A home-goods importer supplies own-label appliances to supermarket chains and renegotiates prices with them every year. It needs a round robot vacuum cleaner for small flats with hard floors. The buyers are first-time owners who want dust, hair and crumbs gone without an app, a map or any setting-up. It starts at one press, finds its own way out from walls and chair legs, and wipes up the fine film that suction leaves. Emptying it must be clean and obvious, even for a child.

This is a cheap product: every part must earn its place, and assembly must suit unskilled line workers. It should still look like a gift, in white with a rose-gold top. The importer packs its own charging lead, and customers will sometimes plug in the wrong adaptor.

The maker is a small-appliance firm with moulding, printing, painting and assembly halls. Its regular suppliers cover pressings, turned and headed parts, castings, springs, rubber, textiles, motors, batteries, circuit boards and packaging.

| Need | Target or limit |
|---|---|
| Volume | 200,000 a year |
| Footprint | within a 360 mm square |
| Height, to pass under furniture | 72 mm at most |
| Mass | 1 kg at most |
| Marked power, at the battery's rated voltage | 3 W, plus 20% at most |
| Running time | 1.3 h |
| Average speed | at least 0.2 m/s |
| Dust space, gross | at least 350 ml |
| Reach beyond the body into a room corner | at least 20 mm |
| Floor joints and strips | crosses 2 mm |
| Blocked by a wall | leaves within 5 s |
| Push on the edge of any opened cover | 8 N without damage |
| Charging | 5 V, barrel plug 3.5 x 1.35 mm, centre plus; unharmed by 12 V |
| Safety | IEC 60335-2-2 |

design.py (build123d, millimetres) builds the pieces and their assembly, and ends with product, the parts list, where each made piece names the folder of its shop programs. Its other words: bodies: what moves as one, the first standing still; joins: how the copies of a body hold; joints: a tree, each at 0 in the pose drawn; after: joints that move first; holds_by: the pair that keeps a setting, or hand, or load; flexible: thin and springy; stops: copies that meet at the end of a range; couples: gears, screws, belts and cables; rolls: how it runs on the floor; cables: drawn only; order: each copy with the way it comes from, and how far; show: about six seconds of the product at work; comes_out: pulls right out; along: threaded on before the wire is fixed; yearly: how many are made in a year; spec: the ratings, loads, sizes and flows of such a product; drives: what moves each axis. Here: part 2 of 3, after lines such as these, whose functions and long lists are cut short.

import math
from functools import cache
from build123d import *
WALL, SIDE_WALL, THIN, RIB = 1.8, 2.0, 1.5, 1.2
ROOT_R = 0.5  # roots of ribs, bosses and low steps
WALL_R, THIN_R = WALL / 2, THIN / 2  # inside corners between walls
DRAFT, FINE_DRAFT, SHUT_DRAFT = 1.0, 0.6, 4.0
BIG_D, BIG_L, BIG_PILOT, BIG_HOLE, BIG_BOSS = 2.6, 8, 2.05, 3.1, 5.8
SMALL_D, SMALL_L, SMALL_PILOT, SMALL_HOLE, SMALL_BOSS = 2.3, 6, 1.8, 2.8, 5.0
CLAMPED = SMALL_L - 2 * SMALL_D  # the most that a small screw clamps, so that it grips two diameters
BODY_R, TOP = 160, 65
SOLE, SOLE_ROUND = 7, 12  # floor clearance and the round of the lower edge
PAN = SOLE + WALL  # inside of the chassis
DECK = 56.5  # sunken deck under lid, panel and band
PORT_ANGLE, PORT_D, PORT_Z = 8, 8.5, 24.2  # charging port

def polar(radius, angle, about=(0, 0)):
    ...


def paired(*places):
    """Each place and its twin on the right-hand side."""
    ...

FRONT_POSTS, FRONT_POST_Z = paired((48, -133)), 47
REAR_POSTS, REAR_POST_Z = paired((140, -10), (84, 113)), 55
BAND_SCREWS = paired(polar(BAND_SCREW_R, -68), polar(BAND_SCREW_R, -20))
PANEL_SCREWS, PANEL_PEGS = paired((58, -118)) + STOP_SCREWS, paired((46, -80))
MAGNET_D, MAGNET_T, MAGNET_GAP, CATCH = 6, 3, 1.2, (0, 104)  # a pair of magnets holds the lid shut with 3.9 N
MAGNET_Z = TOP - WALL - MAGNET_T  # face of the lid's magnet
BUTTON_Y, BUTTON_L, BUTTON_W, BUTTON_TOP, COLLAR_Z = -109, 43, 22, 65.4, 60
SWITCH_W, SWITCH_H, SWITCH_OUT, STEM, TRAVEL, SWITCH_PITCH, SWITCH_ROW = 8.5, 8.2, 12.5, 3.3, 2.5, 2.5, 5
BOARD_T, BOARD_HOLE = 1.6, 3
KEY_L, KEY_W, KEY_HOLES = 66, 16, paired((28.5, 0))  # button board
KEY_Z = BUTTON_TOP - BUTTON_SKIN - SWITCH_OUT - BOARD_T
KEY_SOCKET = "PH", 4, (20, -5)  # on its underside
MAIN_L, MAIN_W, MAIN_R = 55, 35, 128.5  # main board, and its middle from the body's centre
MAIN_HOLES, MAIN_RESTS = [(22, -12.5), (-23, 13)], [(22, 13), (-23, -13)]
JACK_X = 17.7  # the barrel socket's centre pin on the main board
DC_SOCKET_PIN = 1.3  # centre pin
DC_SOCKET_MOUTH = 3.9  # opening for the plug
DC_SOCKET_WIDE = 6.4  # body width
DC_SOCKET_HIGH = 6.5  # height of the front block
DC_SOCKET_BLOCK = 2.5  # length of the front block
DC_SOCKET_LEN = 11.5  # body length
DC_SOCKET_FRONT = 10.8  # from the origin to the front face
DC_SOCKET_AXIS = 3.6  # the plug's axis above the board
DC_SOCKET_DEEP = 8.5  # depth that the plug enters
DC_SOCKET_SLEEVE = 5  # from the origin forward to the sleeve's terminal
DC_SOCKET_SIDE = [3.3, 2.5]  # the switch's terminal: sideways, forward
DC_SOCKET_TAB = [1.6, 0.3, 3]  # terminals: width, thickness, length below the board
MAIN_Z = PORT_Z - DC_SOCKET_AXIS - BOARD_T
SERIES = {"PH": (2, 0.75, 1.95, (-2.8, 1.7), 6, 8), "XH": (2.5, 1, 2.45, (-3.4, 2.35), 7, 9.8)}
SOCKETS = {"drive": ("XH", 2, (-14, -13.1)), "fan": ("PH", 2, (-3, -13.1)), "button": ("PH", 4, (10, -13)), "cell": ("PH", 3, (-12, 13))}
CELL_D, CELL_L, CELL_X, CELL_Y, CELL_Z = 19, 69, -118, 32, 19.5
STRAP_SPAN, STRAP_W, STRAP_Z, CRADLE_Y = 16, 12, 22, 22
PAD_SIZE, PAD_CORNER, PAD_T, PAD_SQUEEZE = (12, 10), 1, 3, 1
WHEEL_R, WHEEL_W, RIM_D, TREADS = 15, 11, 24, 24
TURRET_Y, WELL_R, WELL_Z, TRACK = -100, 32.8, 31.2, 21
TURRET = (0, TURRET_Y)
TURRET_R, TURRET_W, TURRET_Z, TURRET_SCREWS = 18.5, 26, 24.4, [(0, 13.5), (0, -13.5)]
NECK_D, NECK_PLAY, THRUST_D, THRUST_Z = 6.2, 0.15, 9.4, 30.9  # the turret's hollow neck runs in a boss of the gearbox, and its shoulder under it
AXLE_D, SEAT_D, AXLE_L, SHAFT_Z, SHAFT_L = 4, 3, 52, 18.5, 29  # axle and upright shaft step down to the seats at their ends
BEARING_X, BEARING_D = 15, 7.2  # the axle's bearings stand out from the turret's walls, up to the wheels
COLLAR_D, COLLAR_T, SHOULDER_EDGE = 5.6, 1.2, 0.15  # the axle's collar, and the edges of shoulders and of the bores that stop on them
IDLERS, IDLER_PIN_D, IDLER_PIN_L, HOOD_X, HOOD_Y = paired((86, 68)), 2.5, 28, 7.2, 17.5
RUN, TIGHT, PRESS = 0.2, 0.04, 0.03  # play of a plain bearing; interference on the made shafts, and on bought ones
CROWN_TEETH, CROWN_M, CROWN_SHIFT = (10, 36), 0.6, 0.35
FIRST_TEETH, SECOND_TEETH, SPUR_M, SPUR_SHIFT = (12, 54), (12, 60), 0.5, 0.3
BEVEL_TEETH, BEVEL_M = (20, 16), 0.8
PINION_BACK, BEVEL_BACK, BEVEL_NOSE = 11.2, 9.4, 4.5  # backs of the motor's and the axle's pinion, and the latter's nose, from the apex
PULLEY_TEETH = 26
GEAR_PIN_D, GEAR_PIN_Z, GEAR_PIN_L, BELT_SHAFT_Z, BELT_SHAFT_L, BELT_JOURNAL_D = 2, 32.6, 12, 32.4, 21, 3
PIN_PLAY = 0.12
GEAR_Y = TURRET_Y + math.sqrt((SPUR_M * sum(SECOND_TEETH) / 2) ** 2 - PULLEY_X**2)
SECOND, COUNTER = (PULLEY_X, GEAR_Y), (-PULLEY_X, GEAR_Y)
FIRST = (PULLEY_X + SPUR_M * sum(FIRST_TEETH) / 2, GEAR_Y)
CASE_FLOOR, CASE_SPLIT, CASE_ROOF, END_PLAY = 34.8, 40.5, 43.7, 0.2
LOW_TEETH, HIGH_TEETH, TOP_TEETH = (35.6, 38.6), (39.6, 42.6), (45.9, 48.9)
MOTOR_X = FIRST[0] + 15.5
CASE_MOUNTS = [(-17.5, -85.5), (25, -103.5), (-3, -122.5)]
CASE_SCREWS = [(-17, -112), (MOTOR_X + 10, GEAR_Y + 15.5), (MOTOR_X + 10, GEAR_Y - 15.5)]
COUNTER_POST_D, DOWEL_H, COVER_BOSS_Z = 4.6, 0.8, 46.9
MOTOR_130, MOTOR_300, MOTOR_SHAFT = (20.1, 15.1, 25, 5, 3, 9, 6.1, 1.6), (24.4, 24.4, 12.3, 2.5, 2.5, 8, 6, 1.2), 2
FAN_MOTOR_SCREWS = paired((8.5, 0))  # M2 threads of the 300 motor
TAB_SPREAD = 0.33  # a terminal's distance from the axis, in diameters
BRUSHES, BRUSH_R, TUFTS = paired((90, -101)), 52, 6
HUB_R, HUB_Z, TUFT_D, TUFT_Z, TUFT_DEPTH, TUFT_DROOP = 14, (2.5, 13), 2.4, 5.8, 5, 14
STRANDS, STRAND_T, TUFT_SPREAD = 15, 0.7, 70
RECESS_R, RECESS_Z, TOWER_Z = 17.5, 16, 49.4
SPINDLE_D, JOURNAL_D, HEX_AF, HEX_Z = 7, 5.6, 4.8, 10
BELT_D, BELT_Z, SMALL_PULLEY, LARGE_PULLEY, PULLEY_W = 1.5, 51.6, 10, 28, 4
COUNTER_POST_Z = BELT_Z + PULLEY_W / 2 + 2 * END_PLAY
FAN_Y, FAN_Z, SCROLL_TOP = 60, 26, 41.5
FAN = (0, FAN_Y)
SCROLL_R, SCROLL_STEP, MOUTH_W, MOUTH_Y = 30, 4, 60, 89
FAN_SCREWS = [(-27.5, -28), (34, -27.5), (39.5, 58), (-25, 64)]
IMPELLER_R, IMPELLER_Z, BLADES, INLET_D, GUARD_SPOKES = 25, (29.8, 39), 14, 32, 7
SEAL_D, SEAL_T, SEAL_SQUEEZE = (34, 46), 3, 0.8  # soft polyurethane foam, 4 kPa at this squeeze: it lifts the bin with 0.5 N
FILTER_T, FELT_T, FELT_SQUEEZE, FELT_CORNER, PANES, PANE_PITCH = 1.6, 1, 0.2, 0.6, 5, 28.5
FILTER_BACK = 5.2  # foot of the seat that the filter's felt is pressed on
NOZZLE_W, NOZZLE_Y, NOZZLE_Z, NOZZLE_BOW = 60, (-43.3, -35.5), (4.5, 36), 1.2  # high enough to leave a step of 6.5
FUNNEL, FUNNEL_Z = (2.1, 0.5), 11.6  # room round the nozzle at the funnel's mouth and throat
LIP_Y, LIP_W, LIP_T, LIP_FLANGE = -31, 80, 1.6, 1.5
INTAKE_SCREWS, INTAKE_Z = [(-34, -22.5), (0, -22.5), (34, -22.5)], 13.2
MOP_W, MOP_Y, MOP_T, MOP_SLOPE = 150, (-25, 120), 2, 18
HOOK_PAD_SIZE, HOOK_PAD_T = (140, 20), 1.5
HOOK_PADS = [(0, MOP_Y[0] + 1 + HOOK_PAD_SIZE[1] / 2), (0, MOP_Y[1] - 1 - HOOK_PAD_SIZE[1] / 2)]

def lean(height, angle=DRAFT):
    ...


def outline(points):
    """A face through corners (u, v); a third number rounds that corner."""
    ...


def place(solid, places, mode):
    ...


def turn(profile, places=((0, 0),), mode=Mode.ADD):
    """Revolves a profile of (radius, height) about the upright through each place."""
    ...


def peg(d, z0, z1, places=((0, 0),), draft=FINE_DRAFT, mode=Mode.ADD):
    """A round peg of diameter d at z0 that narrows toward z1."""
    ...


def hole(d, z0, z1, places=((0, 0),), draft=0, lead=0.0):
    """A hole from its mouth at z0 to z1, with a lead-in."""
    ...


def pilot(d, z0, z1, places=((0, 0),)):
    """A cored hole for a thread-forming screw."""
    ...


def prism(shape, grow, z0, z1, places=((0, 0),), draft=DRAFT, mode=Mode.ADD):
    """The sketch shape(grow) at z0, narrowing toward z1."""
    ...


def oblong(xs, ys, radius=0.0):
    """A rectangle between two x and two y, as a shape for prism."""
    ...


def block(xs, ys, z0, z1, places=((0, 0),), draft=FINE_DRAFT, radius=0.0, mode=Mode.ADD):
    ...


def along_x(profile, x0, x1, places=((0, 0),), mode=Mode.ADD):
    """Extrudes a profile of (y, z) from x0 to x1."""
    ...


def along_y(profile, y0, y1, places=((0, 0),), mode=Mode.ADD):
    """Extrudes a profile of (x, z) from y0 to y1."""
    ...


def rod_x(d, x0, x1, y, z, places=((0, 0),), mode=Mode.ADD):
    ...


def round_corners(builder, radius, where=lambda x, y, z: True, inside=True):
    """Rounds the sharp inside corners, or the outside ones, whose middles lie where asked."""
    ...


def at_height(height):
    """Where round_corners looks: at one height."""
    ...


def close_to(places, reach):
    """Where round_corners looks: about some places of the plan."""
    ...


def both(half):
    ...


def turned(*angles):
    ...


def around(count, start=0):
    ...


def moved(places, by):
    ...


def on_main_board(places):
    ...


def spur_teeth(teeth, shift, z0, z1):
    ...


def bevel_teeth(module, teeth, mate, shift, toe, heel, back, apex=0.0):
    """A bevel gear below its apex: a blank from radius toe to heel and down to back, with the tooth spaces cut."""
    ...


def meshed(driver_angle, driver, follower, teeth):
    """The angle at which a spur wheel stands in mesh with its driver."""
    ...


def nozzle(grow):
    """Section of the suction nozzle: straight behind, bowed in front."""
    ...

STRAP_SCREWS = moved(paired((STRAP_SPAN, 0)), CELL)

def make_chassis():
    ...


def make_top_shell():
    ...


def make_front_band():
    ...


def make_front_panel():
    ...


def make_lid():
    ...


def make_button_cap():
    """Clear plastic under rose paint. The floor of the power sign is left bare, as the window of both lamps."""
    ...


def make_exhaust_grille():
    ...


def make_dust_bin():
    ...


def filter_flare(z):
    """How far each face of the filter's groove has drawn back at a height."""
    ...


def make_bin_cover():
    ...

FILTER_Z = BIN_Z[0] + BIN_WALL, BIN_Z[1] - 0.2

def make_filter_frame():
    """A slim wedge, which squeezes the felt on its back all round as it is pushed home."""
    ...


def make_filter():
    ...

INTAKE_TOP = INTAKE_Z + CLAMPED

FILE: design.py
intake_plan = oblong(both(LIP_W / 2 + 5), (NOZZLE_Y[0] - 8, INTAKE_SCREWS[0][1] + 6), 5)


@cache
def under_intake_frame():
    with BuildPart() as room:
        prism(intake_plan, -THIN, PAN + 0.2, INTAKE_Z)
        round_corners(room, THIN_R, at_height(INTAKE_Z), inside=False)
    return room.part


@cache
def funnel(grow):
    """The funnel for the bin's nozzle, or the same grown by a wall. Its throat is narrower than the chassis's slot."""
    with BuildPart() as cone:
        prism(nozzle, FUNNEL[0] + grow, INTAKE_TOP, FUNNEL_Z, draft=math.degrees(math.atan2(FUNNEL[0] - FUNNEL[1], INTAKE_TOP - FUNNEL_Z)))
    return cone.part


def make_intake_frame():
    with BuildPart() as frame:
        prism(intake_plan, 0, PAN + 0.2, INTAKE_TOP)
        round_corners(frame, THIN_R + THIN, at_height(INTAKE_TOP), inside=False)
        add(under_intake_frame(), mode=Mode.SUBTRACT)
        block(both(LIP_W / 2), both(0.7), INTAKE_Z + 0.5, PAN + LIP_FLANGE - 0.25, [(0, LIP_Y)])  # presses the lip's flange
        add(funnel(RIB))
        round_corners(frame, ROOT_R, at_height(INTAKE_Z))
        add(funnel(0), mode=Mode.SUBTRACT)
        hole(SMALL_HOLE, INTAKE_TOP, INTAKE_Z, INTAKE_SCREWS)
    return frame.part


def make_scraper_lip():
    with BuildPart() as lip:
        block(both(LIP_W / 2 + 1.5), both(2.6), PAN, PAN + LIP_FLANGE)
        block(both(LIP_W / 2), both(LIP_T / 2), PAN, 0.6, draft=2.5)
    return lip.part


# Fan

def scroll(grow):
    """The spiral of three quarter arcs, and the outlet that runs from it to the rear."""
    half, mouth = SCROLL_STEP / 2, MOUTH_W / 2 + grow
    centres, radius = [(-half, -half), (half, -half), (half, half)], SCROLL_R + grow
    tongue, across, along = 90 + 2.6 * grow, mouth - half, MOUTH_Y + grow - half
    tangent = math.degrees(math.atan2(along, across) - math.acos((radius + 2 * SCROLL_STEP) / math.hypot(across, along)))
    with BuildSketch() as face:
        with BuildLine():
            first = CenterArc(centres[0], radius, tongue, 180 - tongue)
            CenterArc(centres[1], radius + SCROLL_STEP, 180, 90)
            last = CenterArc(centres[2], radius + 2 * SCROLL_STEP, 270, 90 + tangent)
            Polyline(last @ 1, (mouth, MOUTH_Y + grow), (-mouth - 0.6 * grow, MOUTH_Y + grow), first @ 0)
        make_face()
        fillet(face.vertices().sort_by_distance(first @ 0)[0], THIN_R + THIN - grow)  # the tongue
    return face.sketch


def fan_ears(z0, z1):
    for x, y in FAN_SCREWS:
        toward = math.degrees(math.atan2(-y, -x)) if y < 0 else 180 * (x > 0)
        block((-3.6, 7), both(3.6), z0, z1, [Pos(x, y) * Rot(0, 0, toward)], draft=0, radius=3.4)


def make_fan_plate():
    top = FAN_Z + THIN
    with BuildPart() as plate:
        prism(scroll, -0.2, top, top + 2, draft=2)  # lip that locates the scroll cover
        prism(scroll, -1.4, top + 2, top, mode=Mode.SUBTRACT)
        block(both(MOUTH_W), (MOUTH_Y - 4, MOUTH_Y + 4), top + 2, top, draft=0, mode=Mode.SUBTRACT)
        prism(scroll, THIN, FAN_Z, top, draft=0)
        fan_ears(FAN_Z, top)
        hole(MOTOR_300[6] + 0.1, FAN_Z, top, lead=0.3)
        hole(2.3, FAN_Z, top, FAN_MOTOR_SCREWS)
        hole(BIG_HOLE, FAN_Z, top, FAN_SCREWS)
    return plate.part


@cache
def under_scroll():
    foot, roof = FAN_Z + THIN, SCROLL_TOP - THIN
    with BuildPart() as room:
        prism(scroll, 0, foot, roof)
        round_corners(room, THIN_R, lambda x, y, z: z > roof - 0.1 and y < MOUTH_Y - 1, inside=False)
        block(both(MOUTH_W / 2 - 0.6), (MOUTH_Y - 1.3, MOUTH_Y + 8), foot, roof, draft=SHUT_DRAFT)
    return room.part


def make_scroll_cover():
    foot, roof = FAN_Z + THIN, SCROLL_TOP - THIN
    with BuildPart() as cover:
        prism(scroll, THIN, foot, SCROLL_TOP)
        round_corners(cover, THIN_R + THIN, lambda x, y, z: z > roof and y < MOUTH_Y, inside=False)
        fan_ears(foot, foot + RIB)
        add(under_scroll(), mode=Mode.SUBTRACT)
        hole(BIG_HOLE, foot, foot + RIB, FAN_SCREWS)
        turn([(SEAL_D[1] / 2 + 0.3, roof + 1), (SEAL_D[1] / 2 + 1.5, roof + 1), (SEAL_D[1] / 2 + 1.4, SCROLL_TOP + 0.8), (SEAL_D[1] / 2 + 0.4, SCROLL_TOP + 0.8)])
        with BuildSketch(Plane.XY.offset(roof)):  # inlet behind a guard of curved spokes
            Circle(INLET_D / 2)
            Circle(3.5, mode=Mode.SUBTRACT)
            with PolarLocations(0, GUARD_SPOKES):
                SlotArc(Edge.make_three_point_arc((2.5, 0), polar(10.5, 32), polar(17, 65)), RIB, mode=Mode.SUBTRACT)
        extrude(amount=THIN, mode=Mode.SUBTRACT)
    return cover.part


def make_impeller():
    (low, high), end = IMPELLER_Z, FAN_Z + MOTOR_300[5]
    with BuildPart() as wheel:
        turn([(0, low - 1.6), (2.4, low - 1.6), (2.5, low + 2.6), (4, low + 2.6), (11, low), (IMPELLER_R, low), (IMPELLER_R, low + RIB), (11.3, low + RIB), (2.6, low + 4.4), (1.8, end + 1.6), (0, end + 1.6)])
        with BuildSketch(Plane.XY.offset(low + RIB)):  # blades swept backward, for a wheel that turns anticlockwise
            with PolarLocations(0, BLADES):
                SlotArc(Edge.make_three_point_arc(polar(15.5, 0), polar(20, -20), polar(IMPELLER_R - 1, -36)), 1.3)
        extrude(amount=high - low - RIB, taper=DRAFT)
        hole(MOTOR_SHAFT - PRESS, low - 1.6, end, lead=0.3)
    return wheel.part


def make_fan_seal():
    with BuildPart() as ring:
        with BuildSketch():
            Circle(SEAL_D[1] / 2)
            Circle(SEAL_D[0] / 2, mode=Mode.SUBTRACT)
        extrude(amount=SEAL_T)
    return ring.part


# Gearbox

CHAMBERS = [(TURRET, SPUR_M * SECOND_TEETH[1] / 2 + 1.2), (SECOND, SPUR_M * FIRST_TEETH[1] / 2 + 1.2), (FIRST, CROWN_M * CROWN_TEETH[1] / 2 + 1.1)]


@cache
def gearbox_form(side, grow):
    """The room for gears and motor above (1) or below (-1) the split, or the same grown by a wall."""
    can_d, flats, length = MOTOR_130[:3]
    depth, axis, corner = (CASE_ROOF if side > 0 else CASE_FLOOR) + side * grow, [(MOTOR_X, GEAR_Y)], THIN_R + grow
    with BuildPart() as form:
        block((-0.1 - grow, length + 0.2 + grow), both(can_d / 2 + 0.1 + grow), CASE_SPLIT, CASE_SPLIT + side * (flats / 2 + 0.05 + grow), axis)
        round_corners(form, corner, lambda x, y, z: side * (z - CASE_SPLIT) > 1, inside=False)
        for centre, radius in CHAMBERS:
            turn([(0, CASE_SPLIT), (radius + grow, CASE_SPLIT), (radius + grow - lean(depth - CASE_SPLIT, FINE_DRAFT), depth, corner), (0, depth)], [centre])
        block((-10 - grow, -THIN + grow), both(4.8 + grow), CASE_SPLIT, CASE_SPLIT + side * ((4.7 if side > 0 else CASE_SPLIT - CASE_FLOOR) + grow), axis)
    return form.part


@cache
def motor_openings():
    """The seat of the motor's boss, and the window for its terminals."""
    length = MOTOR_130[2]
    with BuildPart() as openings:
        rod_x(MOTOR_130[6] + 0.1, MOTOR_X - 3, MOTOR_X + 1, GEAR_Y, CASE_SPLIT)
        window = [(-8.2, 0), (-8, -3.4), (8, -3.4), (8.2, 0), (8, 3.4), (-8, 3.4)]
        along_x([(GEAR_Y + y, CASE_SPLIT + z) for y, z in window], MOTOR_X + length - 1, MOTOR_X + length + 4)
    return openings.part


def case_ears(places, z0, z1):
    for x, y in places:
        toward = math.degrees(math.atan2(TURRET_Y - y, -x)) if x < MOTOR_X else math.copysign(90, GEAR_Y - y)
        block((-3.6, 11), both(3.6), z0, z1, [Pos(x, y) * Rot(0, 0, toward)], draft=0, radius=3.4)


def make_gearbox_case():
    sole, ear = CASE_FLOOR - THIN, CASE_SPLIT - CLAMPED
    with BuildPart() as case:
        add(gearbox_form(-1, THIN))
        case_ears(CASE_MOUNTS + CASE_SCREWS, ear, CASE_SPLIT)
        round_corners(case, ROOT_R, lambda x, y, z: z > ear - 0.1)  # roots of the ears
        peg(SMALL_BOSS, ear, sole + 0.4, CASE_SCREWS)
        peg(4.6, CASE_SPLIT, CASE_SPLIT + DOWEL_H, CASE_SCREWS[:2])  # dowels for the cover
        add(gearbox_form(-1, 0), mode=Mode.SUBTRACT)
        add(motor_openings(), mode=Mode.SUBTRACT)
        peg(THRUST_D, sole, THRUST_Z, [TURRET])
        peg(5, sole, WELL_Z + 0.2, [FIRST, SECOND])
        round_corners(case, ROOT_R, close_to([TURRET, FIRST, SECOND], THRUST_D))
        hole(NECK_D + NECK_PLAY, THRUST_Z, CASE_FLOOR, [TURRET], FINE_DRAFT, lead=0.3)
        hole(GEAR_PIN_D - PRESS, CASE_FLOOR, GEAR_PIN_Z, [FIRST], lead=0.3)
        hole(GEAR_PIN_D + PIN_PLAY, CASE_FLOOR, BELT_SHAFT_Z - 0.1, [SECOND], lead=0.3)
        hole(SMALL_HOLE, CASE_SPLIT, ear, CASE_MOUNTS)
        pilot(SMALL_PILOT, CASE_SPLIT + DOWEL_H, sole + 1.6, CASE_SCREWS)
    return case.part


def make_gearbox_cover():
    top, post = CASE_ROOF + THIN, COUNTER_POST_Z
    with BuildPart() as cover:
        add(gearbox_form(1, THIN))
        case_ears(CASE_SCREWS, CASE_SPLIT, CASE_SPLIT + 2)
        round_corners(cover, 0.4, close_to(CASE_SCREWS, 7))  # roots of the ears, under the round of the roof
        add(gearbox_form(1, 0), mode=Mode.SUBTRACT)
        add(motor_openings(), mode=Mode.SUBTRACT)
        peg(6.2, top, COVER_BOSS_Z, [TURRET, FIRST])
        round_corners(cover, ROOT_R, close_to([TURRET, FIRST], 3.5))
        peg(6, CASE_ROOF, TOP_TEETH[0] - END_PLAY, [SECOND, COUNTER])
        peg(COUNTER_POST_D, top, post, [COUNTER], draft=0)
        hole(SEAT_D + PIN_PLAY, CASE_ROOF, COVER_BOSS_Z, [TURRET], lead=0.3)  # the shaft stands out, for an anvil while the bevel wheel is pressed on
        hole(GEAR_PIN_D + 0.1, CASE_ROOF, top + 0.2, [FIRST], lead=0.3)
        hole(BELT_JOURNAL_D + PIN_PLAY, CASE_ROOF, TOP_TEETH[0], [SECOND], lead=0.3)
        pilot(SMALL_PILOT, post, top, [COUNTER])
        hole(SMALL_HOLE, CASE_SPLIT, CASE_SPLIT + 2, CASE_SCREWS)
        hole(4.75, CASE_SPLIT, CASE_SPLIT + DOWEL_H, CASE_SCREWS[:2])
    return cover.part


HUB_ENDS = CASE_FLOOR + END_PLAY, CASE_ROOF - 2 * END_PLAY  # with room above for the gate's vestige


def make_motor_pinion():
    with BuildPart() as pinion:
        bevel_teeth(CROWN_M, *CROWN_TEETH, CROWN_SHIFT, toe=2.9, heel=3.75, back=PINION_BACK)
        peg(5, -PINION_BACK, -13.4)
        hole(MOTOR_SHAFT - PRESS, -13.4, -7, lead=0.3)
    return pinion.part


def make_crown_gear():
    dish, hub = 36.9, (CASE_FLOOR, HUB_ENDS[1])  # the pinion thrusts the hub onto the case's floor, which sets the mesh
    with BuildPart() as gear:
        bevel_teeth(CROWN_M, *CROWN_TEETH[::-1], -CROWN_SHIFT, toe=7.6, heel=10.9, back=CASE_SPLIT - HUB_ENDS[0] - 0.3, apex=CASE_SPLIT)
        hole(16.4, CASE_SPLIT, dish, draft=DRAFT)
        spur_teeth(FIRST_TEETH[0], SPUR_SHIFT, dish, HIGH_TEETH[1] + 0.4)
        peg(4.4, *hub, draft=0)
        hole(GEAR_PIN_D + PIN_PLAY, *hub, lead=0.3)
    return gear.part


def make_second_gear():
    with BuildPart() as gear:
        spur_teeth(FIRST_TEETH[1], -SPUR_SHIFT, *HIGH_TEETH)
        hole(22, HIGH_TEETH[1], HIGH_TEETH[0] + THIN, draft=DRAFT)
        spur_teeth(SECOND_TEETH[0], SPUR_SHIFT, HUB_ENDS[0] + 0.3, HIGH_TEETH[0])
        peg(4.6, *HUB_ENDS, draft=0)
        hole(GEAR_PIN_D - TIGHT, *HUB_ENDS, lead=0.3)
    return gear.part


def make_output_gear():
    with BuildPart() as gear:
        spur_teeth(SECOND_TEETH[1], -SPUR_SHIFT, *LOW_TEETH)
        hole(25, LOW_TEETH[1], LOW_TEETH[0] + THIN, draft=DRAFT)
        peg(6.8, *HUB_ENDS)
        peg(NECK_D + 2.4, LOW_TEETH[0], HUB_ENDS[0])  # carries the turret when the robot is lifted
        hole(SEAT_D - TIGHT, *HUB_ENDS, lead=SHOULDER_EDGE)
    return gear.part


def belt_groove(pitch_d):
    """Outside of a pulley's rim from its lower to its upper face, as (radius, height)."""
    rim, floor, half = pitch_d / 2 + 0.8, pitch_d / 2 - BELT_D / 2, PULLEY_W / 2
    return [(rim, BELT_Z - half), (rim, BELT_Z - 1.2), (floor, BELT_Z - 0.62, 0.7), (floor, BELT_Z + 0.62, 0.7), (rim, BELT_Z + 1.2), (rim, BELT_Z + half)]


def pulley_gear():
    spur_teeth(PULLEY_TEETH, 0, *TOP_TEETH)
    rim = belt_groove(SMALL_PULLEY)
    turn([(0, TOP_TEETH[1]), (rim[0][0], TOP_TEETH[1]), *rim[1:], (0, rim[-1][1])])


def make_pulley_gear():
    top = BELT_Z + PULLEY_W / 2
    with BuildPart() as gear:
        pulley_gear()
        turn([(2, top), (3.3, top), (3.2, top - 5), (2.1, top - 5)], mode=Mode.SUBTRACT)
        hole(GEAR_PIN_D - TIGHT, TOP_TEETH[0], top, lead=SHOULDER_EDGE)
    return gear.part


def make_counter_gear():
    with BuildPart() as gear:
        pulley_gear()
        hole(COUNTER_POST_D + RUN, TOP_TEETH[0], BELT_Z + PULLEY_W / 2, lead=0.3)
    return gear.part


def shaft(d, length):
    """A steel pin with chamfered ends."""
    with BuildPart() as rod:
        Cylinder(d / 2, length, align=(Align.CENTER, Align.CENTER, Align.MIN))
        chamfer(rod.edges().filter_by(GeomType.CIRCLE), d / 10)
    return rod.part


# The made shafts as steps of (diameter, end). Each gear and wheel is pressed up to a shoulder, and passes no knurl but its own
WHEEL_SEAT = BEARING_X + END_PLAY
UPRIGHT_STEPS = [(d, z - SHAFT_Z) for d, z in ((SEAT_D, TURRET_Z - END_PLAY), (AXLE_D, HUB_ENDS[0]), (SEAT_D, SHAFT_Z + SHAFT_L))]
BELT_STEPS = [(d, z - BELT_SHAFT_Z) for d, z in ((GEAR_PIN_D, HUB_ENDS[1]), (BELT_JOURNAL_D, TOP_TEETH[0]), (GEAR_PIN_D, BELT_SHAFT_Z + BELT_SHAFT_L))]
AXLE_STEPS = [(d, x + AXLE_L / 2) for d, x in ((SEAT_D, -WHEEL_SEAT), (AXLE_D, -BEVEL_NOSE), (COLLAR_D, COLLAR_T - BEVEL_NOSE), (AXLE_D, WHEEL_SEAT), (SEAT_D, AXLE_L / 2))]


def shaft_profile(steps):
    """A stepped shaft as (radius, height), with chamfered ends and broken shoulders."""
    first, (last, length) = steps[0][0] / 2, steps[-1]
    profile = [(0, 0), (first - 0.3, 0), (first, 0.3)]
    for (d, z), (onward, _) in zip(steps, steps[1:]):
        r, edge = max(d, onward) / 2, SHOULDER_EDGE
        profile += [(d / 2, z), (r - edge, z), (r, z + edge)] if onward > d else [(r, z - edge), (r - edge, z), (onward / 2, z)]
    return [*profile, (last / 2, length - 0.3), (last / 2 - 0.3, length), (0, length)]


def stepped_shaft(steps):
    with BuildPart() as rod:
        turn(shaft_profile(steps))
    return rod.part


def make_upright_shaft():
    return stepped_shaft(UPRIGHT_STEPS)


def make_belt_shaft():
    return stepped_shaft(BELT_STEPS)


def make_axle():
    return stepped_shaft(AXLE_STEPS)


# Turret and wheels

def make_bevel_wheel():
    back = TURRET_Z - END_PLAY - WHEEL_R
    with BuildPart() as gear:
        bevel_teeth(BEVEL_M, *BEVEL_TEETH, 0, toe=5.8, heel=8.4, back=back)
        turn([(2.8, -back), (5.2, -back), (4.6, 2.4 - back), (2.9, 2.4 - back)], mode=Mode.SUBTRACT)
        hole(SEAT_D - TIGHT, -back, -3, lead=SHOULDER_EDGE)
    return gear.part


def make_bevel_pinion():
    back, end = BEVEL_BACK, TURRET_W / 2 - THIN - 0.8  # with room for the gate's vestige: the far wheel's hub takes the thrust
    with BuildPart() as gear:
        bevel_teeth(BEVEL_M, *BEVEL_TEETH[::-1], 0, toe=4.8, heel=7, back=back)
        peg(7, -back, -end)
        peg(6.3, 1 - back, -BEVEL_NOSE)
        hole(AXLE_D - TIGHT, -BEVEL_NOSE, -end, lead=0.3)
    return gear.part


def turret_plan(grow):
    with BuildSketch() as face:
        Circle(TURRET_R + grow)
        Rectangle(TURRET_W + 2 * grow, 3 * TURRET_R, mode=Mode.INTERSECT)
    return face.sketch


@cache
def under_turret():
    with BuildPart() as room:
        prism(turret_plan, -THIN, WHEEL_R, TURRET_Z)
        rod_x(AXLE_D + RUN, *both(TURRET_W), 0, WHEEL_R)
    return room.part


def axle_bearings(side):
    """The halves of both bearings above (1) or below (-1) the axle."""
    r = BEARING_D / 2
    along_x([(-r, WHEEL_R), (r, WHEEL_R), (r - 0.1, WHEEL_R + side * r, r - 0.2), (0.1 - r, WHEEL_R + side * r, r - 0.2)], *both(BEARING_X))


def make_turret():
    """It is journalled on the upright shaft over the whole length of its neck. Bore, neck, shoulder and axle bearings are greased."""
    roof, neck, top = TURRET_Z + THIN, NECK_D / 2, CASE_FLOOR - 0.1
    end = neck - lean(top - THRUST_Z, FINE_DRAFT)
    with BuildPart() as turret:
        prism(turret_plan, 0, WHEEL_R, roof)
        axle_bearings(1)
        add(under_turret(), mode=Mode.SUBTRACT)
        peg(THRUST_D - 0.6, roof, THRUST_Z)
        turn([(0, THRUST_Z), (neck, THRUST_Z), (end, top - 0.3), (end - 0.3, top), (0, top)])
        hole(AXLE_D + PIN_PLAY, top, TURRET_Z, lead=0.3)
        peg(SMALL_BOSS, TURRET_Z, WHEEL_R - DOWEL_H, TURRET_SCREWS)
        pilot(SMALL_PILOT, WHEEL_R - DOWEL_H, TURRET_Z, TURRET_SCREWS)
    return turret.part


@cache
def turret_cap_trough(grow):
    """The trough under the bevel pinion."""
    half = TURRET_W / 2 - THIN + grow
    with BuildPart() as trough:
        rod_x(2 * (7.8 + grow), *both(TURRET_W), 0, WHEEL_R)
        block(both(half), both(TURRET_R), WHEEL_R, 0, draft=FINE_DRAFT, mode=Mode.INTERSECT)
    return trough.part


def make_turret_cap():
    with BuildPart() as cap:
        prism(turret_plan, 0, WHEEL_R, WHEEL_R - 2, draft=FINE_DRAFT)
        add(turret_cap_trough(THIN))
        axle_bearings(-1)
        add(turret_cap_trough(0), mode=Mode.SUBTRACT)
        rod_x(AXLE_D + RUN, *both(TURRET_W), 0, WHEEL_R, mode=Mode.SUBTRACT)
        hole(SMALL_BOSS, WHEEL_R, WHEEL_R - DOWEL_H, TURRET_SCREWS)
        hole(SMALL_HOLE, WHEEL_R, WHEEL_R - 2, TURRET_SCREWS)
    return cap.part


def wheel_hub(bore, boss, lead):
    rim, half = RIM_D / 2, WHEEL_W / 2
    side = [(3.1, boss), (3.2, THIN / 2, THIN_R), (rim - THIN, THIN / 2, THIN_R), (rim - THIN + 0.1, half), (rim - 0.3, half), (rim - 0.05, half - 0.5)]
    with BuildPart() as hub:
        turn([(0, boss), *side, (rim, 0), *((r, -z, *radius) for r, z, *radius in side[::-1]), (0, -boss)])
        hole(bore, boss, 0, lead=lead)
        hole(bore, -boss, 0, lead=lead)
    return hub.part


def make_wheel_hub():
    return wheel_hub(SEAT_D - TIGHT, TRACK - WHEEL_SEAT, SHOULDER_EDGE)


def make_idler_hub():
    return wheel_hub(IDLER_PIN_D + RUN, HOOD_X - 1, 0.3)


def make_tyre():
    bore, half = RIM_D / 2 - 0.35, WHEEL_W / 2  # stretched over the rim
    with BuildPart() as tyre:
        turn([(bore, -half), (WHEEL_R - 0.5, -half, 1), (WHEEL_R, -1.5), (WHEEL_R, 1.5), (WHEEL_R - 0.5, half, 1), (bore, half)])
        block((WHEEL_R - 0.9, WHEEL_R + 1), both(0.5), -half, half, around(TREADS, 180 / TREADS), draft=0, mode=Mode.SUBTRACT)
    return tyre.part


# Side brushes

def hexagon(grow):
    with BuildSketch() as face:
        RegularPolygon(HEX_AF / 2 + grow, 6, major_radius=False)
    return face.sketch


def make_brush_pulley():
    low, top, rim = BELT_Z - PULLEY_W / 2, BELT_Z + PULLEY_W / 2, LARGE_PULLEY / 2 - 2.2
    upper, lower, shoulder = SPINDLE_D / 2, JOURNAL_D / 2, RECESS_Z - 0.3
    with BuildPart() as pulley:
        turn([(0, shoulder), (lower - 0.03, shoulder), (lower, RECESS_Z + 3.5), (upper - 0.32, RECESS_Z + 4.5), (upper, low), *belt_groove(LARGE_PULLEY), (rim, top), (rim - 0.1, low + THIN), (upper + 0.1, low + THIN), (upper, top), (0, top)])
        block((upper - 0.5, rim + 0.5), both(0.5), low + 1, top, around(4))
        prism(hexagon, 0, shoulder, HEX_Z, draft=0)
        turn([(0, top), (2.2, top), (1.7, RECESS_Z + 7), (1.2, RECESS_Z + 5), (1.15, RECESS_Z + 1.5), (0, RECESS_Z + 1.5)], mode=Mode.SUBTRACT)
        pilot(SMALL_PILOT, HEX_Z, RECESS_Z)
    return pulley.part


TUFT_SEAT = Pos(HUB_R, 0, TUFT_Z) * Rot(0, TUFT_DROOP, 0)


def brush_hub_blank():
    (low, top), boss, seat = HUB_Z, RECESS_Z - 0.3, HEX_Z - CLAMPED
    with BuildPart() as hub:
        turn([(0, seat), (2.5, seat), (2.6, low + 0.8), (9, low + 0.8), (10, low), (HUB_R - 0.05, low, 1.5), (HUB_R + 0.1, top), (HUB_R - THIN + 0.1, top), (HUB_R - THIN - 0.05, low + 2.3), (4.3, low + 2.3), (4.2, boss), (0, boss)])
        block((HUB_R - TUFT_DEPTH - 1.2, HUB_R - 1), both(2.15), low + 2, TUFT_Z + 3.6, around(TUFTS))
        prism(hexagon, 0.08, boss, HEX_Z, draft=0, mode=Mode.SUBTRACT)
        hole(SMALL_HOLE, HEX_Z, seat)
    return hub.part


def make_brush_hub():
    with BuildPart() as hub:
        add(brush_hub_blank())
        drill = Solid.make_cylinder(TUFT_D / 2, TUFT_DEPTH + 1, Plane((-TUFT_DEPTH, 0, 0), z_dir=(1, 0, 0)))
        place(drill, [way * TUFT_SEAT for way in around(TUFTS)], Mode.SUBTRACT)
    return hub.part


def make_tuft():
    """A tuft about the brush's axis, as the floor bends it; free, it would reach 3 below the wheels."""
    length, pitch, half = BRUSH_R - HUB_R, TUFT_SPREAD / STRANDS, STRAND_T / 2
    line = [(HUB_R - 1, TUFT_Z + lean(1, TUFT_DROOP)), (HUB_R + 9, TUFT_Z - lean(9, TUFT_DROOP)), (BRUSH_R - 4, half + 0.05), (BRUSH_R + 1, half + 0.05)]
    with BuildPart() as tuft:
        with BuildSketch():
            with Locations((HUB_R, 0)):
                with PolarLocations(0, STRANDS, (pitch - TUFT_SPREAD) / 2, TUFT_SPREAD - pitch, endpoint=True):
                    Polygon((0, -half), (length, -3 * half), (length, 3 * half), (0, half), align=None)
        extrude(amount=HUB_Z[1])
        turn([*((r, z - half) for r, z in line), *((r, z + half) for r, z in line[::-1])], mode=Mode.INTERSECT)
        root = [(-TUFT_DEPTH + 0.2, 0), (-TUFT_DEPTH + 0.2, TUFT_D / 2 + 0.06), (1, TUFT_D / 2 + 0.06), (9, 0.2), (9, 0)]
        place(revolve(outline(root), Axis.X, mode=Mode.PRIVATE), [TUFT_SEAT], Mode.ADD)
    return tuft.part


BELT_SPAN = math.dist(SECOND, BRUSHES[0])


def make_belt():
    small, large = SMALL_PULLEY / 2, LARGE_PULLEY / 2
    slope = math.asin((small - large) / BELT_SPAN)
    near, far = (small * math.sin(slope), small * math.cos(slope)), (BELT_SPAN + large * math.sin(slope), large * math.cos(slope))
    with BuildPart() as belt:
        with BuildLine() as cord:
            Line(near, far)
            ThreePointArc(far, (BELT_SPAN + large, 0), (far[0], -far[1]))
            Line((far[0], -far[1]), (near[0], -near[1]))
            ThreePointArc((near[0], -near[1]), (-small, 0), near)
        with BuildSketch(Plane(origin=(*near, 0), z_dir=(math.cos(slope), -math.sin(slope), 0))):
            Circle(BELT_D / 2)
        sweep(path=cord.wire())
    return belt.part


# Cell and boards

STRAP_UNDER = CELL_Z + CELL_D / 2 + PAD_T - PAD_SQUEEZE


def strap_section(grow):
    """The arch over the cell, as (x, z)."""
    half = CELL_D / 2 + 1.2 + grow
    return [(-half, STRAP_Z), (half, STRAP_Z), (half - 1, STRAP_UNDER + grow, 2 + grow), (1 - half, STRAP_UNDER + grow, 2 + grow)]


def make_cell_strap():
    with BuildPart() as strap:
        along_y(strap_section(WALL), *both(STRAP_W))
        block(both(STRAP_SPAN + 4), both(STRAP_W), STRAP_Z, STRAP_Z + WALL, draft=0)
        along_y(strap_section(0), *both(STRAP_W), mode=Mode.SUBTRACT)
        block(both(STRAP_SPAN + 3.5), both(STRAP_W / 2), STRAP_Z, TOP, radius=3, mode=Mode.INTERSECT)
        hole(BIG_HOLE, STRAP_Z, STRAP_Z + WALL, paired((STRAP_SPAN, 0)))
    return strap.part


def make_cell_pad():
    with BuildPart() as pad:
        with BuildSketch():
            RectangleRounded(*PAD_SIZE, PAD_CORNER)
        extrude(amount=PAD_T)
    return pad.part


def socket_pins(series, poles, at=(0, 0)):
    return [(at[0] + SERIES[series][0] * (k - (poles - 1) / 2), at[1]) for k in range(poles)]


JACK_SLOTS = [((JACK_X, 0), 90), ((JACK_X + DC_SOCKET_SLEEVE, 0), 90), ((JACK_X + DC_SOCKET_SIDE[1], DC_SOCKET_SIDE[0]), 0)]  # pin, sleeve, switch
SWITCH_PINS = [(SWITCH_PITCH * k, y) for y in both(SWITCH_ROW / 2) for k in (-1, 0, 1)]
SLOT_SIZE, SWITCH_HOLE, BOARD_CORNER = (2, 0.8), 0.9, 2


def make_main_board():
    with BuildPart() as board:
        with BuildSketch():
            RectangleRounded(MAIN_L, MAIN_W, BOARD_CORNER)
            with Locations(*MAIN_HOLES):
                Circle(BOARD_HOLE / 2, mode=Mode.SUBTRACT)
            for series, poles, at in SOCKETS.values():
                with Locations(*socket_pins(series, poles, at)):
                    Circle(SERIES[series][1] / 2, mode=Mode.SUBTRACT)
            for at, angle in JACK_SLOTS:
                with Locations(at):
                    SlotOverall(*SLOT_SIZE, rotation=angle, mode=Mode.SUBTRACT)
        extrude(amount=BOARD_T)
    return board.part


def make_button_board():
    with BuildPart() as board:
        with BuildSketch():
            RectangleRounded(KEY_L, KEY_W, BOARD_CORNER)
            with Locations(*KEY_HOLES):
                Circle(BOARD_HOLE / 2, mode=Mode.SUBTRACT)
            with Locations(*SWITCH_PINS):
                Circle(SWITCH_HOLE / 2, mode=Mode.SUBTRACT)
            with Locations(*socket_pins(*KEY_SOCKET)):
                Circle(SERIES["PH"][1] / 2, mode=Mode.SUBTRACT)
        extrude(amount=BOARD_T)
    return board.part


# Bought parts

def make_motor(sizes, threads=()):
    d, flats, length, cap, tabs, _, boss_d, boss_h = sizes
    with BuildPart() as motor:
        for inset, z0, z1 in ((0, 0, cap - length), (1, cap - length, -length)):  # the can, and its plastic end cap
            with BuildSketch(Plane.XY.offset(z0)):
                Circle((d - inset) / 2)
                if flats < d:
                    Rectangle(d, flats - inset, mode=Mode.INTERSECT)
            extrude(amount=z1 - z0)
        fillet(motor.faces().sort_by(Axis.Z)[-1].edges(), 0.9)
        peg(boss_d, boss_h, -length - tabs / 2, draft=0)
        hole(MOTOR_SHAFT + 0.04, boss_h, -boss_h - 1)
        block(both(0.2), both(d / 20), -length, -length - tabs, paired((d * TAB_SPREAD, 0)), draft=0)
        if threads:
            hole(2, 0, -3, threads)
    return motor.part


def make_motor_shaft(sizes):
    with BuildPart() as rod:
        peg(MOTOR_SHAFT, -sizes[7] - 0.9, sizes[5], draft=0)
        chamfer(rod.edges().group_by(Axis.Z)[-1], 0.2)
    return rod.part


def make_suppressor():
    with BuildPart() as capacitor:
        turn([(0, -1.25), (2.6, -1.25, 0.9), (2.6, 0.75, 0.9), (0, 0.75)])
        rod_x(0.5, *both(8.5), 0, -0.25)
    return capacitor.part

def make_cell():
    with BuildPart() as cell:
        Cylinder(CELL_D / 2, CELL_L)
        fillet(cell.edges().filter_by(GeomType.CIRCLE), 0.8)
    return cell.part


def make_switch_body():
    with BuildPart() as body:
        block(both(SWITCH_W / 2), both(SWITCH_W / 2), 0, SWITCH_H, draft=0)
        chamfer(body.faces().sort_by(Axis.Z)[-1].edges(), 0.3)
        block(both(STEM / 2 + 0.1), both(STEM / 2 + 0.1), SWITCH_H, SWITCH_H - 1, draft=0, mode=Mode.SUBTRACT)
        block(both(STEM / 2 + 0.6), both(STEM / 2 + 0.6), SWITCH_H - 0.7, SWITCH_H - 1.8 - TRAVEL, draft=0, mode=Mode.SUBTRACT)
        block(both(0.3), both(0.15), 0, -3.5, SWITCH_PINS, draft=0)
    return body.part


def make_switch_stem():
    with BuildPart() as stem:
        block(both(STEM / 2 + 0.5), both(STEM / 2 + 0.5), SWITCH_H - 1.75, SWITCH_H - 0.75, draft=0)
        block(both(STEM / 2), both(STEM / 2), SWITCH_H - 1, SWITCH_OUT, draft=0)
        chamfer(stem.faces().sort_by(Axis.Z)[-1].edges(), 0.3)
    return stem.part


def make_dc_socket_body():
    back = DC_SOCKET_LEN - DC_SOCKET_FRONT
    with BuildPart() as body:
        with Locations((0, DC_SOCKET_BLOCK / 2 - DC_SOCKET_FRONT, DC_SOCKET_HIGH / 2)):
            Box(DC_SOCKET_WIDE, DC_SOCKET_BLOCK, DC_SOCKET_HIGH)
        with Locations((0, back, DC_SOCKET_AXIS / 2)):
            Box(DC_SOCKET_WIDE, DC_SOCKET_LEN - 1, DC_SOCKET_AXIS, align=(Align.CENTER, Align.MAX, Align.CENTER))
        with Locations(Location((0, back, DC_SOCKET_AXIS), (90, 0, 0))):
            Cylinder(0.9 * (DC_SOCKET_HIGH - DC_SOCKET_AXIS), DC_SOCKET_LEN - 1, align=(Align.CENTER, Align.CENTER, Align.MIN))  # round back
        with Locations(Location((0, -DC_SOCKET_FRONT, DC_SOCKET_AXIS), (90, 0, 0))):
            Cylinder(DC_SOCKET_MOUTH / 2, DC_SOCKET_DEEP, align=(Align.CENTER, Align.CENTER, Align.MAX), mode=Mode.SUBTRACT)
        side, ahead = DC_SOCKET_SIDE
        with Locations((side, -ahead, 0)):
            Box(2 * DC_SOCKET_TAB[1], DC_SOCKET_TAB[0], 2 * DC_SOCKET_TAB[2], mode=Mode.SUBTRACT)  # room for the switch's terminal
    return body.part


def make_dc_socket_metal():
    wide, thick, long = DC_SOCKET_TAB
    side, ahead = DC_SOCKET_SIDE
    with BuildPart() as metal:
        with Locations(Location((0, DC_SOCKET_DEEP - DC_SOCKET_FRONT, DC_SOCKET_AXIS), (90, 0, 0))):
            Cylinder(DC_SOCKET_PIN / 2, DC_SOCKET_DEEP - 1, align=(Align.CENTER, Align.CENTER, Align.MIN))
            fillet(metal.edges().group_by(Axis.Y)[0], 0.3 * DC_SOCKET_PIN)
        with Locations((0, 0, -long / 2), (0, -DC_SOCKET_SLEEVE, -long / 2)):
            Box(wide, thick, long)
        with Locations((side, -ahead, 0)):
            Box(thick, wide, 2 * long)
    return metal.part


def make_socket(series, poles):
    pitch, _, end, (front, back), high, _ = SERIES[series]
    half = pitch * (poles - 1) / 2 + end
    with BuildPart() as socket:
        block(both(half), (front, back), 0, high, draft=0)
        block(both(half - 0.5), (front + 0.5, back - 0.5), high, 1.5, draft=0, mode=Mode.SUBTRACT)
        block(both(0.6), (back - 0.7, back + 0.3), high, 1.5, draft=0, mode=Mode.SUBTRACT)  # keyway
        block(both(pitch / 8), both(pitch / 8), 0, -3.4, socket_pins(series, poles), draft=0)
    return socket.part


def make_plug(series, poles):
    pitch, _, end, (front, back), high, top = SERIES[series]
    half, grip = pitch * (poles - 1) / 2 + end, high + 0.2
    with BuildPart() as plug:
        block(both(half - 0.5), (front + 0.5, back - 0.5), 1.5, grip, draft=0)
        block(both(half - 0.05), (front, back), grip, top, draft=0)
        block(both(0.5), (back - 0.7, back), 2, grip, draft=0)  # key
        hole(1.3, top, top - 2, socket_pins(series, poles))
    return plug.part


def make_screw(d, length, head_d, head_h, point):
    with BuildPart() as screw:
        tip = [(0.1 * d, -length), (d / 2, 0.8 * d - length)] if point else [(d / 2 - 0.24, -length), (d / 2, 0.24 - length)]
        turn([(0, -length), *tip, (d / 2, 0), (head_d / 2, 0), (head_d / 2, head_h, head_h * 0.45), (0, head_h)])
        block(both(head_d * 0.28), both(0.25), head_h, head_h * 0.4, turned(0, 90), draft=0, mode=Mode.SUBTRACT)  # cross recess
    return screw.part


def make_washer(bore, outside, thick):
    with BuildPart() as washer:
        turn([(bore / 2, 0), (outside / 2, 0), (outside / 2, thick), (bore / 2, thick)])
    return washer.part


def make_magnet():
    with BuildPart() as magnet:
        peg(MAGNET_D, 0, MAGNET_T, draft=0)
        chamfer(magnet.edges().filter_by(GeomType.CIRCLE), 0.15)
    return magnet.part


def make_hook_pad():
    with BuildPart() as pad:
        block(*(both(size / 2) for size in HOOK_PAD_SIZE), 0, -HOOK_PAD_T, draft=0, radius=1)
    return pad.part


def make_mop_cloth():
    """The cloth as it hangs from its two edges."""
    (front, rear), held, high = MOP_Y, HOOK_PAD_SIZE[1] + 3, SOLE - HOOK_PAD_T - MOP_T
    face = [(front, high), (front + held, high, 10), (front + held + MOP_SLOPE, 0, 10), (rear - held - MOP_SLOPE, 0, 10), (rear - held, high, 10), (rear, high)]
    with BuildPart() as cloth:
        along_x([*face, *((y, z + MOP_T, *radius) for y, z, *radius in face[::-1])], *both(MOP_W / 2))
        block(both(MOP_W / 2), MOP_Y, 0, SOLE, draft=0, radius=4, mode=Mode.INTERSECT)
    return cloth.part


def up(places, z):
    return [Pos(x, y, z) for x, y in places]


def down(places, z):
    return [Pos(x, y, z) * Rot(180, 0, 0) for x, y in places]


if __name__ == "__main__":
    small_screw, big_screw = make_screw(SMALL_D, SMALL_L, 4.4, 1.9, True), make_screw(BIG_D, BIG_L, 4.9, 2.15, True)
    motor_screw, suppressor = make_screw(2, 4, 4, 1.6, False), make_suppressor()
    tyre, drive_hub, idler_hub, idler_pin = make_tyre(), make_wheel_hub(), make_idler_hub(), shaft(IDLER_PIN_D, IDLER_PIN_L)
    brush_pulley, brush_hub, tuft, belt, hook_pad = make_brush_pulley(), make_brush_hub(), make_tuft(), make_belt(), make_hook_pad()
    button_socket, button_plug = make_socket("PH", 4), make_plug("PH", 4)
    magnet = make_magnet()

    across = Rot(0, 90, 0)
    drive_wheels = [Pos(x, TURRET_Y, WHEEL_R) * across for x in (TRACK, -TRACK)]
    idler_wheels = [Pos(x, y, WHEEL_R) * across for x, y in IDLERS]
    apex = Pos(*TURRET, WHEEL_R)
    drive_motor = Plane((MOTOR_X, GEAR_Y, CASE_SPLIT), x_dir=(0, 1, 0), z_dir=(-1, 0, 0)).location
    fan, fan_motor = Pos(*FAN), Pos(*FAN, FAN_Z)
    second_angle = meshed(0, FIRST, SECOND, FIRST_TEETH)
    output_angle = meshed(second_angle, SECOND, TURRET, SECOND_TEETH)
    counter_angle = meshed(0, SECOND, COUNTER, (PULLEY_TEETH, PULLEY_TEETH))
    brushes = [Pos(x, y) for x, y in BRUSHES]
    belts = [Pos(*a, BELT_Z) * Rot(0, 0, math.degrees(math.atan2(b[1] - a[1], b[0] - a[0]))) for a, b in zip((SECOND, COUNTER), BRUSHES)]
    main_board = Rot(0, 0, PORT_ANGLE) * Pos(MAIN_R, 0, MAIN_Z)
    socket = {name: main_board * Pos(*at, BOARD_T) for name, (*_, at) in SOCKETS.items()}
    jack = main_board * Pos(JACK_X, 0, BOARD_T) * Rot(0, 0, 90)
    button_lead = [socket["button"], Pos(0, BUTTON_Y, KEY_Z) * Pos(*KEY_SOCKET[2]) * Rot(180, 0, 0)]
    switch = Pos(0, BUTTON_Y, KEY_Z + BOARD_T)
    filter_frame = Pos(0, FILTER_BACK - FELT_T + FELT_SQUEEZE + filter_flare(FILTER_Z[0]), FILTER_Z[0]) * Rot(90 - FINE_DRAFT, 0, 0)

    assembly = Compound(children=[
        make_chassis(),  # Chassis-1
        make_top_shell(),  # Top shell-1
        make_front_band(),  # Front band-1
        make_front_panel(),  # Front panel-1
        make_lid(),  # Lid-1
        *[Pos(*CATCH, z) * magnet for z in (MAGNET_Z, MAGNET_Z - MAGNET_GAP - MAGNET_T)],  # Magnet
        Pos(0, BUTTON_Y) * make_button_cap(),  # Button cap-1
        make_exhaust_grille(),  # Exhaust grille-1
        make_dust_bin(),  # Dust bin-1
        make_bin_cover(),  # Bin cover-1
        filter_frame * make_filter_frame(),  # Filter frame-1
        filter_frame * Pos(0, 0, -FELT_T) * make_filter(),  # Filter-1
        make_intake_frame(),  # Intake frame-1
        Pos(0, LIP_Y) * make_scraper_lip(),  # Scraper lip-1
        fan * make_fan_plate(),  # Fan plate-1
        fan * make_scroll_cover(),  # Scroll cover-1
        fan * make_impeller(),  # Impeller-1
        Pos(*FAN, SCROLL_TOP) * make_fan_seal(),  # Fan seal-1
        fan_motor * make_motor(MOTOR_300, FAN_MOTOR_SCREWS),  # Fan motor-1
        fan_motor * make_motor_shaft(MOTOR_300),  # Fan motor shaft-1
        make_gearbox_case(),  # Gearbox case-1
        make_gearbox_cover(),  # Gearbox cover-1
        drive_motor * make_motor(MOTOR_130),  # Drive motor-1
        drive_motor * make_motor_shaft(MOTOR_130),  # Drive motor shaft-1
        drive_motor * Pos(0, 0, -MOTOR_130[2] - MOTOR_130[4]) * suppressor,  # Suppressor-1
        fan_motor * Pos(0, 0, -MOTOR_300[2] - MOTOR_300[4]) * suppressor,  # Suppressor-2
        drive_motor * Pos(0, 0, MOTOR_X - FIRST[0]) * make_motor_pinion(),  # Motor pinion-1
        Pos(*FIRST, GEAR_PIN_Z) * shaft(GEAR_PIN_D, GEAR_PIN_L),  # Gear pin-1
        Pos(*FIRST) * make_crown_gear(),  # Crown gear-1
        Pos(*SECOND) * Rot(0, 0, second_angle) * make_second_gear(),  # Second gear-1
        Pos(*SECOND, BELT_SHAFT_Z) * make_belt_shaft(),  # Belt shaft-1
        Pos(*TURRET) * Rot(0, 0, output_angle) * make_output_gear(),  # Output gear-1
        Pos(*TURRET, SHAFT_Z) * make_upright_shaft(),  # Upright shaft-1
        Pos(*SECOND) * make_pulley_gear(),  # Pulley gear-1
        Pos(*COUNTER) * Rot(0, 0, counter_angle) * make_counter_gear(),  # Counter gear-1
        Pos(*COUNTER, COUNTER_POST_Z) * make_washer(2.7, 6, 0.5),  # Counter washer-1
        Pos(*TURRET) * make_turret(),  # Turret-1
        Pos(*TURRET) * make_turret_cap(),  # Turret cap-1
        apex * Rot(180, 0, 0) * make_bevel_wheel(),  # Bevel wheel-1
        apex * across * Rot(0, 0, 180 / BEVEL_TEETH[1]) * make_bevel_pinion(),  # Bevel pinion-1
        apex * across * Pos(0, 0, -AXLE_L / 2) * make_axle(),  # Axle-1
        *[at * drive_hub for at in drive_wheels],  # Wheel hub
        *[at * idler_hub for at in idler_wheels],  # Idler hub
        *[at * tyre for at in drive_wheels + idler_wheels],  # Tyre
        *[at * Pos(0, 0, -IDLER_PIN_L / 2) * idler_pin for at in idler_wheels],  # Idler pin
        *[at * brush_pulley for at in brushes],  # Brush pulley
        *[at * brush_hub for at in brushes],  # Brush hub
        *[at * way * tuft for at in brushes for way in around(TUFTS)],  # Tuft
        *[at * belt for at in belts],  # Belt
        Pos(CELL_X, CELL_Y, CELL_Z) * Rot(90, 0, 0) * make_cell(),  # Cell-1
        Pos(CELL_X, CELL_Y) * make_cell_strap(),  # Cell strap-1
        Pos(CELL_X, CELL_Y, STRAP_UNDER - PAD_T) * make_cell_pad(),  # Cell pad-1
        main_board * make_main_board(),  # Main board-1
        jack * make_dc_socket_body(),  # Charging socket-1
        jack * make_dc_socket_metal(),  # Charging contacts-1
        socket["drive"] * make_socket("XH", 2),  # Drive socket-1
        socket["drive"] * make_plug("XH", 2),  # Drive plug-1
        socket["fan"] * make_socket("PH", 2),  # Motor socket-1
        socket["fan"] * make_plug("PH", 2),  # Motor plug-1
        socket["cell"] * make_socket("PH", 3),  # Cell socket-1
        socket["cell"] * make_plug("PH", 3),  # Cell plug-1
        *[at * button_socket for at in button_lead],  # Button socket
        *[at * button_plug for at in button_lead],  # Button plug
        Pos(0, BUTTON_Y, KEY_Z) * make_button_board(),  # Button board-1
        switch * make_switch_body(),  # Switch-1
        switch * make_switch_stem(),  # Switch stem-1
        *[at * hook_pad for at in up(HOOK_PADS, SOLE)],  # Hook pad
        make_mop_cloth(),  # Mop cloth-1
        *[at * big_screw for at in down(FRONT_POSTS, FRONT_POST_Z - WALL) + down(REAR_POSTS, REAR_POST_Z - WALL)],  # Shell screw
        *[fan * at * big_screw for at in up(FAN_SCREWS, FAN_Z + THIN + RIB)],  # Fan screw
        *[fan * at * motor_screw for at in up(FAN_MOTOR_SCREWS, FAN_Z + THIN)],  # Motor screw
        *[at * small_screw for at in down(BAND_SCREWS + PANEL_SCREWS, DECK - WALL)],  # Deck screw
        *[at * small_screw for at in up(CASE_SCREWS, CASE_SPLIT + 2) + up([COUNTER], COUNTER_POST_Z + 0.5) + up(CASE_MOUNTS, CASE_SPLIT)],  # Gearbox screw
        *[at * small_screw for at in down(moved(TURRET_SCREWS, TURRET), WHEEL_R - 2)],  # Turret screw
        *[at * small_screw for at in down(BRUSHES, HEX_Z - CLAMPED)],  # Brush screw
        *[at * small_screw for at in up(INTAKE_SCREWS, INTAKE_Z + CLAMPED)],  # Intake screw
        *[at * big_screw for at in up(STRAP_SCREWS, STRAP_Z + WALL)],  # Strap screw
        *[at * big_screw for at in up(on_main_board(MAIN_HOLES), MAIN_Z + BOARD_T) + down(moved(KEY_HOLES, (0, BUTTON_Y)), KEY_Z)],  # Board screw
    ])


def copies(name, *numbers):
    return [f"{name}-{n}" for n in (numbers or (1,))]


def made(folder, material, finish, **more):
    return {"folder": folder, "material": material, "finish": finish, **more}


def hinge(name, at, axis, on="frame", **more):
    return {"name": name, "type": "hinge", "on": on, "moves": name, "at": list(at), "axis": axis, **more}


def put(names, way=None, travel=70, **more):
    return {"put": names, **({"from": way, "travel": travel} if way else {}), **more}


def loom(d, colours, terminals, heading, way, plug):
    """Cores that lie side by side, each from its terminal along one way into its hole of a plug."""
    series, poles, at = SOCKETS[plug]
    cores = []
    for k, (colour, terminal, pin) in enumerate(zip(colours, terminals, on_main_board(socket_pins(series, poles, at)))):
        end = (*pin, MAIN_Z + BOARD_T + SERIES[series][-1])
        points = [Vector(p) for p in (terminal, *way, end)]
        through, aside = [["frame", list(terminal), heading]], Vector(terminals[-1]) - Vector(terminals[0])
        for before, point, after in zip(points, points[1:], points[2:]):
            ahead = ((point - before).normalized() + (after - point).normalized()).normalized()
            level = ahead.cross(Vector(Z)).normalized()
            aside = level if level.dot(aside) > 0 else -level
            through.append(["frame", list(point + aside * (d + 0.05) * (k - (poles - 1) / 2)), list(ahead)])
        cores.append({"d": d, "finish": f"{colour} plastic", "through": [*through, ["frame", list(end), BELOW]]})
    return cores


X, Z, RIGHT, AHEAD, BELOW = [1, 0, 0], [0, 0, 1], [-1, 0, 0], [0, -1, 0], [0, 0, -1]
LOW_RUN, HIGH_RUN = PAN + 1.2, PAN + 3  # two layers of leads in the clips
WHITE, BLACK, ROSE, GEAR_WHITE = "#e8e8e8 plastic", "black plastic", "#d39d91 paint", "#f2efe4 plastic"
DRIVE_MOTOR = "small brushed DC motor 130, 3.7 V, 13000 rpm, knurled shaft end"
FAN_MOTOR = "small brushed DC motor 300, high-speed winding, 3.7 V 2 W, 12000 rpm, knurled shaft end"
JACK = "DC barrel socket 3.5 x 1.35, for boards, 12 V 1 A"
MOP_SET = "mop set: microfibre cloth 150 x 145 x 2 with a looped back, on two strips of self-adhesive hook tape 20 x 140"
SWITCH = "PCB latching push switch 8.5 x 8.5, self-locking"
CROWN_RATIO, FIRST_RATIO, SECOND_RATIO, BEVEL_RATIO = (b / a for a, b in (CROWN_TEETH, FIRST_TEETH, SECOND_TEETH, BEVEL_TEETH))
LEFT_TUFTS, RIGHT_TUFTS = copies("Tuft", *range(1, TUFTS + 1)), copies("Tuft", *range(TUFTS + 1, 2 * TUFTS + 1))


def connector(poles, grams, series="PH", amps=2):
    return {"bought": f"JST {series} connector, {poles} poles, header and keyed plug, {amps} A", "material": "PA66", "finish": "white plastic", "grams": grams}


product = {
    "name": "Round robot vacuum cleaner",
    "yearly": 200000,
    "pieces": {
        "Chassis": made("chassis", "ABS", WHITE),
        "Top shell": made("top_shell", "ABS", WHITE),
        "Front band": made("front_band", "ABS", WHITE),
        "Front panel": made("front_panel", "ABS", WHITE),
        "Lid": made("lid", "ABS", ROSE),
        "Button cap": made("button_cap", "PC", ROSE, inside="clear"),
        "Exhaust grille": made("exhaust_grille", "ABS", "light grey plastic"),
        "Dust bin": made("dust_bin", "PP", "#b9bfcc plastic"),
        "Bin cover": made("bin_cover", "PP", "#b9bfcc plastic"),
        "Filter frame": made("filter_frame", "ABS", "dark grey plastic"),
        "Filter": made("filter", "felt", "white felt"),
        "Intake frame": made("intake_frame", "ABS", BLACK),
        "Scraper lip": made("scraper_lip", "TPE", "light grey rubber"),
        "Fan plate": made("fan_plate", "ABS", BLACK),
        "Scroll cover": made("scroll_cover", "ABS", BLACK),
        "Impeller": made("impeller", "ABS", "#d5d5dc plastic"),
        "Fan seal": made("fan_seal", "foam", "dark grey foam"),  # soft open-cell polyurethane
        "Gearbox case": made("gearbox_case", "acetal (POM)", BLACK),
        "Gearbox cover": made("gearbox_cover", "acetal (POM)", BLACK),
        "Motor pinion": made("motor_pinion", "acetal (POM)", GEAR_WHITE),
        "Crown gear": made("crown_gear", "PA6", GEAR_WHITE),
        "Second gear": made("second_gear", "acetal (POM)", GEAR_WHITE),
        "Output gear": made("output_gear", "PA6", GEAR_WHITE),
        "Pulley gear": made("pulley_gear", "acetal (POM)", GEAR_WHITE),
        "Counter gear": made("counter_gear", "PA6", GEAR_WHITE),
        "Bevel wheel": made("bevel_wheel", "acetal (POM)", GEAR_WHITE),
        "Bevel pinion": made("bevel_pinion", "PA6", GEAR_WHITE),
        "Belt shaft": made("belt_shaft", "cold-heading steel C10C", "nickel"),
        "Upright shaft": made("upright_shaft", "cold-heading steel C10C", "nickel"),
        "Axle": made("axle", "cold-heading steel C10C", "nickel"),
        "Turret": made("turret", "PA6", BLACK),
        "Turret cap": made("turret_cap", "PA6", BLACK),
        "Wheel hub": made("wheel_hub", "ABS", BLACK),
        "Idler hub": made("idler_hub", "ABS", BLACK),
        "Tyre": made("tyre", "rubber NR", "black rubber"),
        "Brush pulley": made("brush_pulley", "acetal (POM)", BLACK),
        "Brush hub": made("brush_hub", "PP", BLACK),
        "Cell strap": made("cell_strap", "ABS", BLACK),
        "Cell pad": made("cell_pad", "foam", "dark grey foam"),
        "Main board": made("main_board", "FR4", "green"),
        "Button board": made("button_board", "FR4", "green"),
        "Drive motor": {"bought": DRIVE_MOTOR, "material": "steel", "finish": "zinc steel", "grams": 16.6},
        "Drive motor shaft": {"bought": DRIVE_MOTOR, "material": "steel", "finish": "steel", "grams": 0.27},
        "Fan motor": {"bought": FAN_MOTOR, "material": "steel", "finish": "zinc steel", "grams": 21.6,
                      "threads": [{"male": False, "d": 2, "pitch": 0.4, "from": [x, y, 0], "to": [x, y, -3]} for x, y in FAN_MOTOR_SCREWS]},
        "Fan motor shaft": {"bought": FAN_MOTOR, "material": "steel", "finish": "steel", "grams": 0.24},
        "Suppressor": {"bought": "ceramic disc capacitor 100 nF 50 V, motor suppression", "material": "ceramic", "finish": "orange plastic", "grams": 0.15},
        "Cell": {"bought": "lithium-ion cell pack 1S 18650, 3.7 V 1.5 Ah, 19 x 69, with protection board (3 A), 10k NTC thermistor and leads", "material": "steel", "finish": "blue plastic", "grams": 42},
        "Switch": {"bought": SWITCH, "material": "pa66", "finish": BLACK, "grams": 0.97},
        "Switch stem": {"bought": SWITCH, "material": "pom", "finish": "white plastic", "grams": 0.13},
        "Charging socket": {"bought": JACK, "material": "pbt", "finish": BLACK, "grams": 0.41},
        "Charging contacts": {"bought": JACK, "material": "brass, nickel-plated", "finish": "nickel", "grams": 0.16},
        "Drive socket": connector(2, 0.25, "XH", 3), "Drive plug": connector(2, 0.2, "XH", 3),
        "Motor socket": connector(2, 0.12), "Motor plug": connector(2, 0.1),
        "Cell socket": connector(3, 0.17), "Cell plug": connector(3, 0.14),
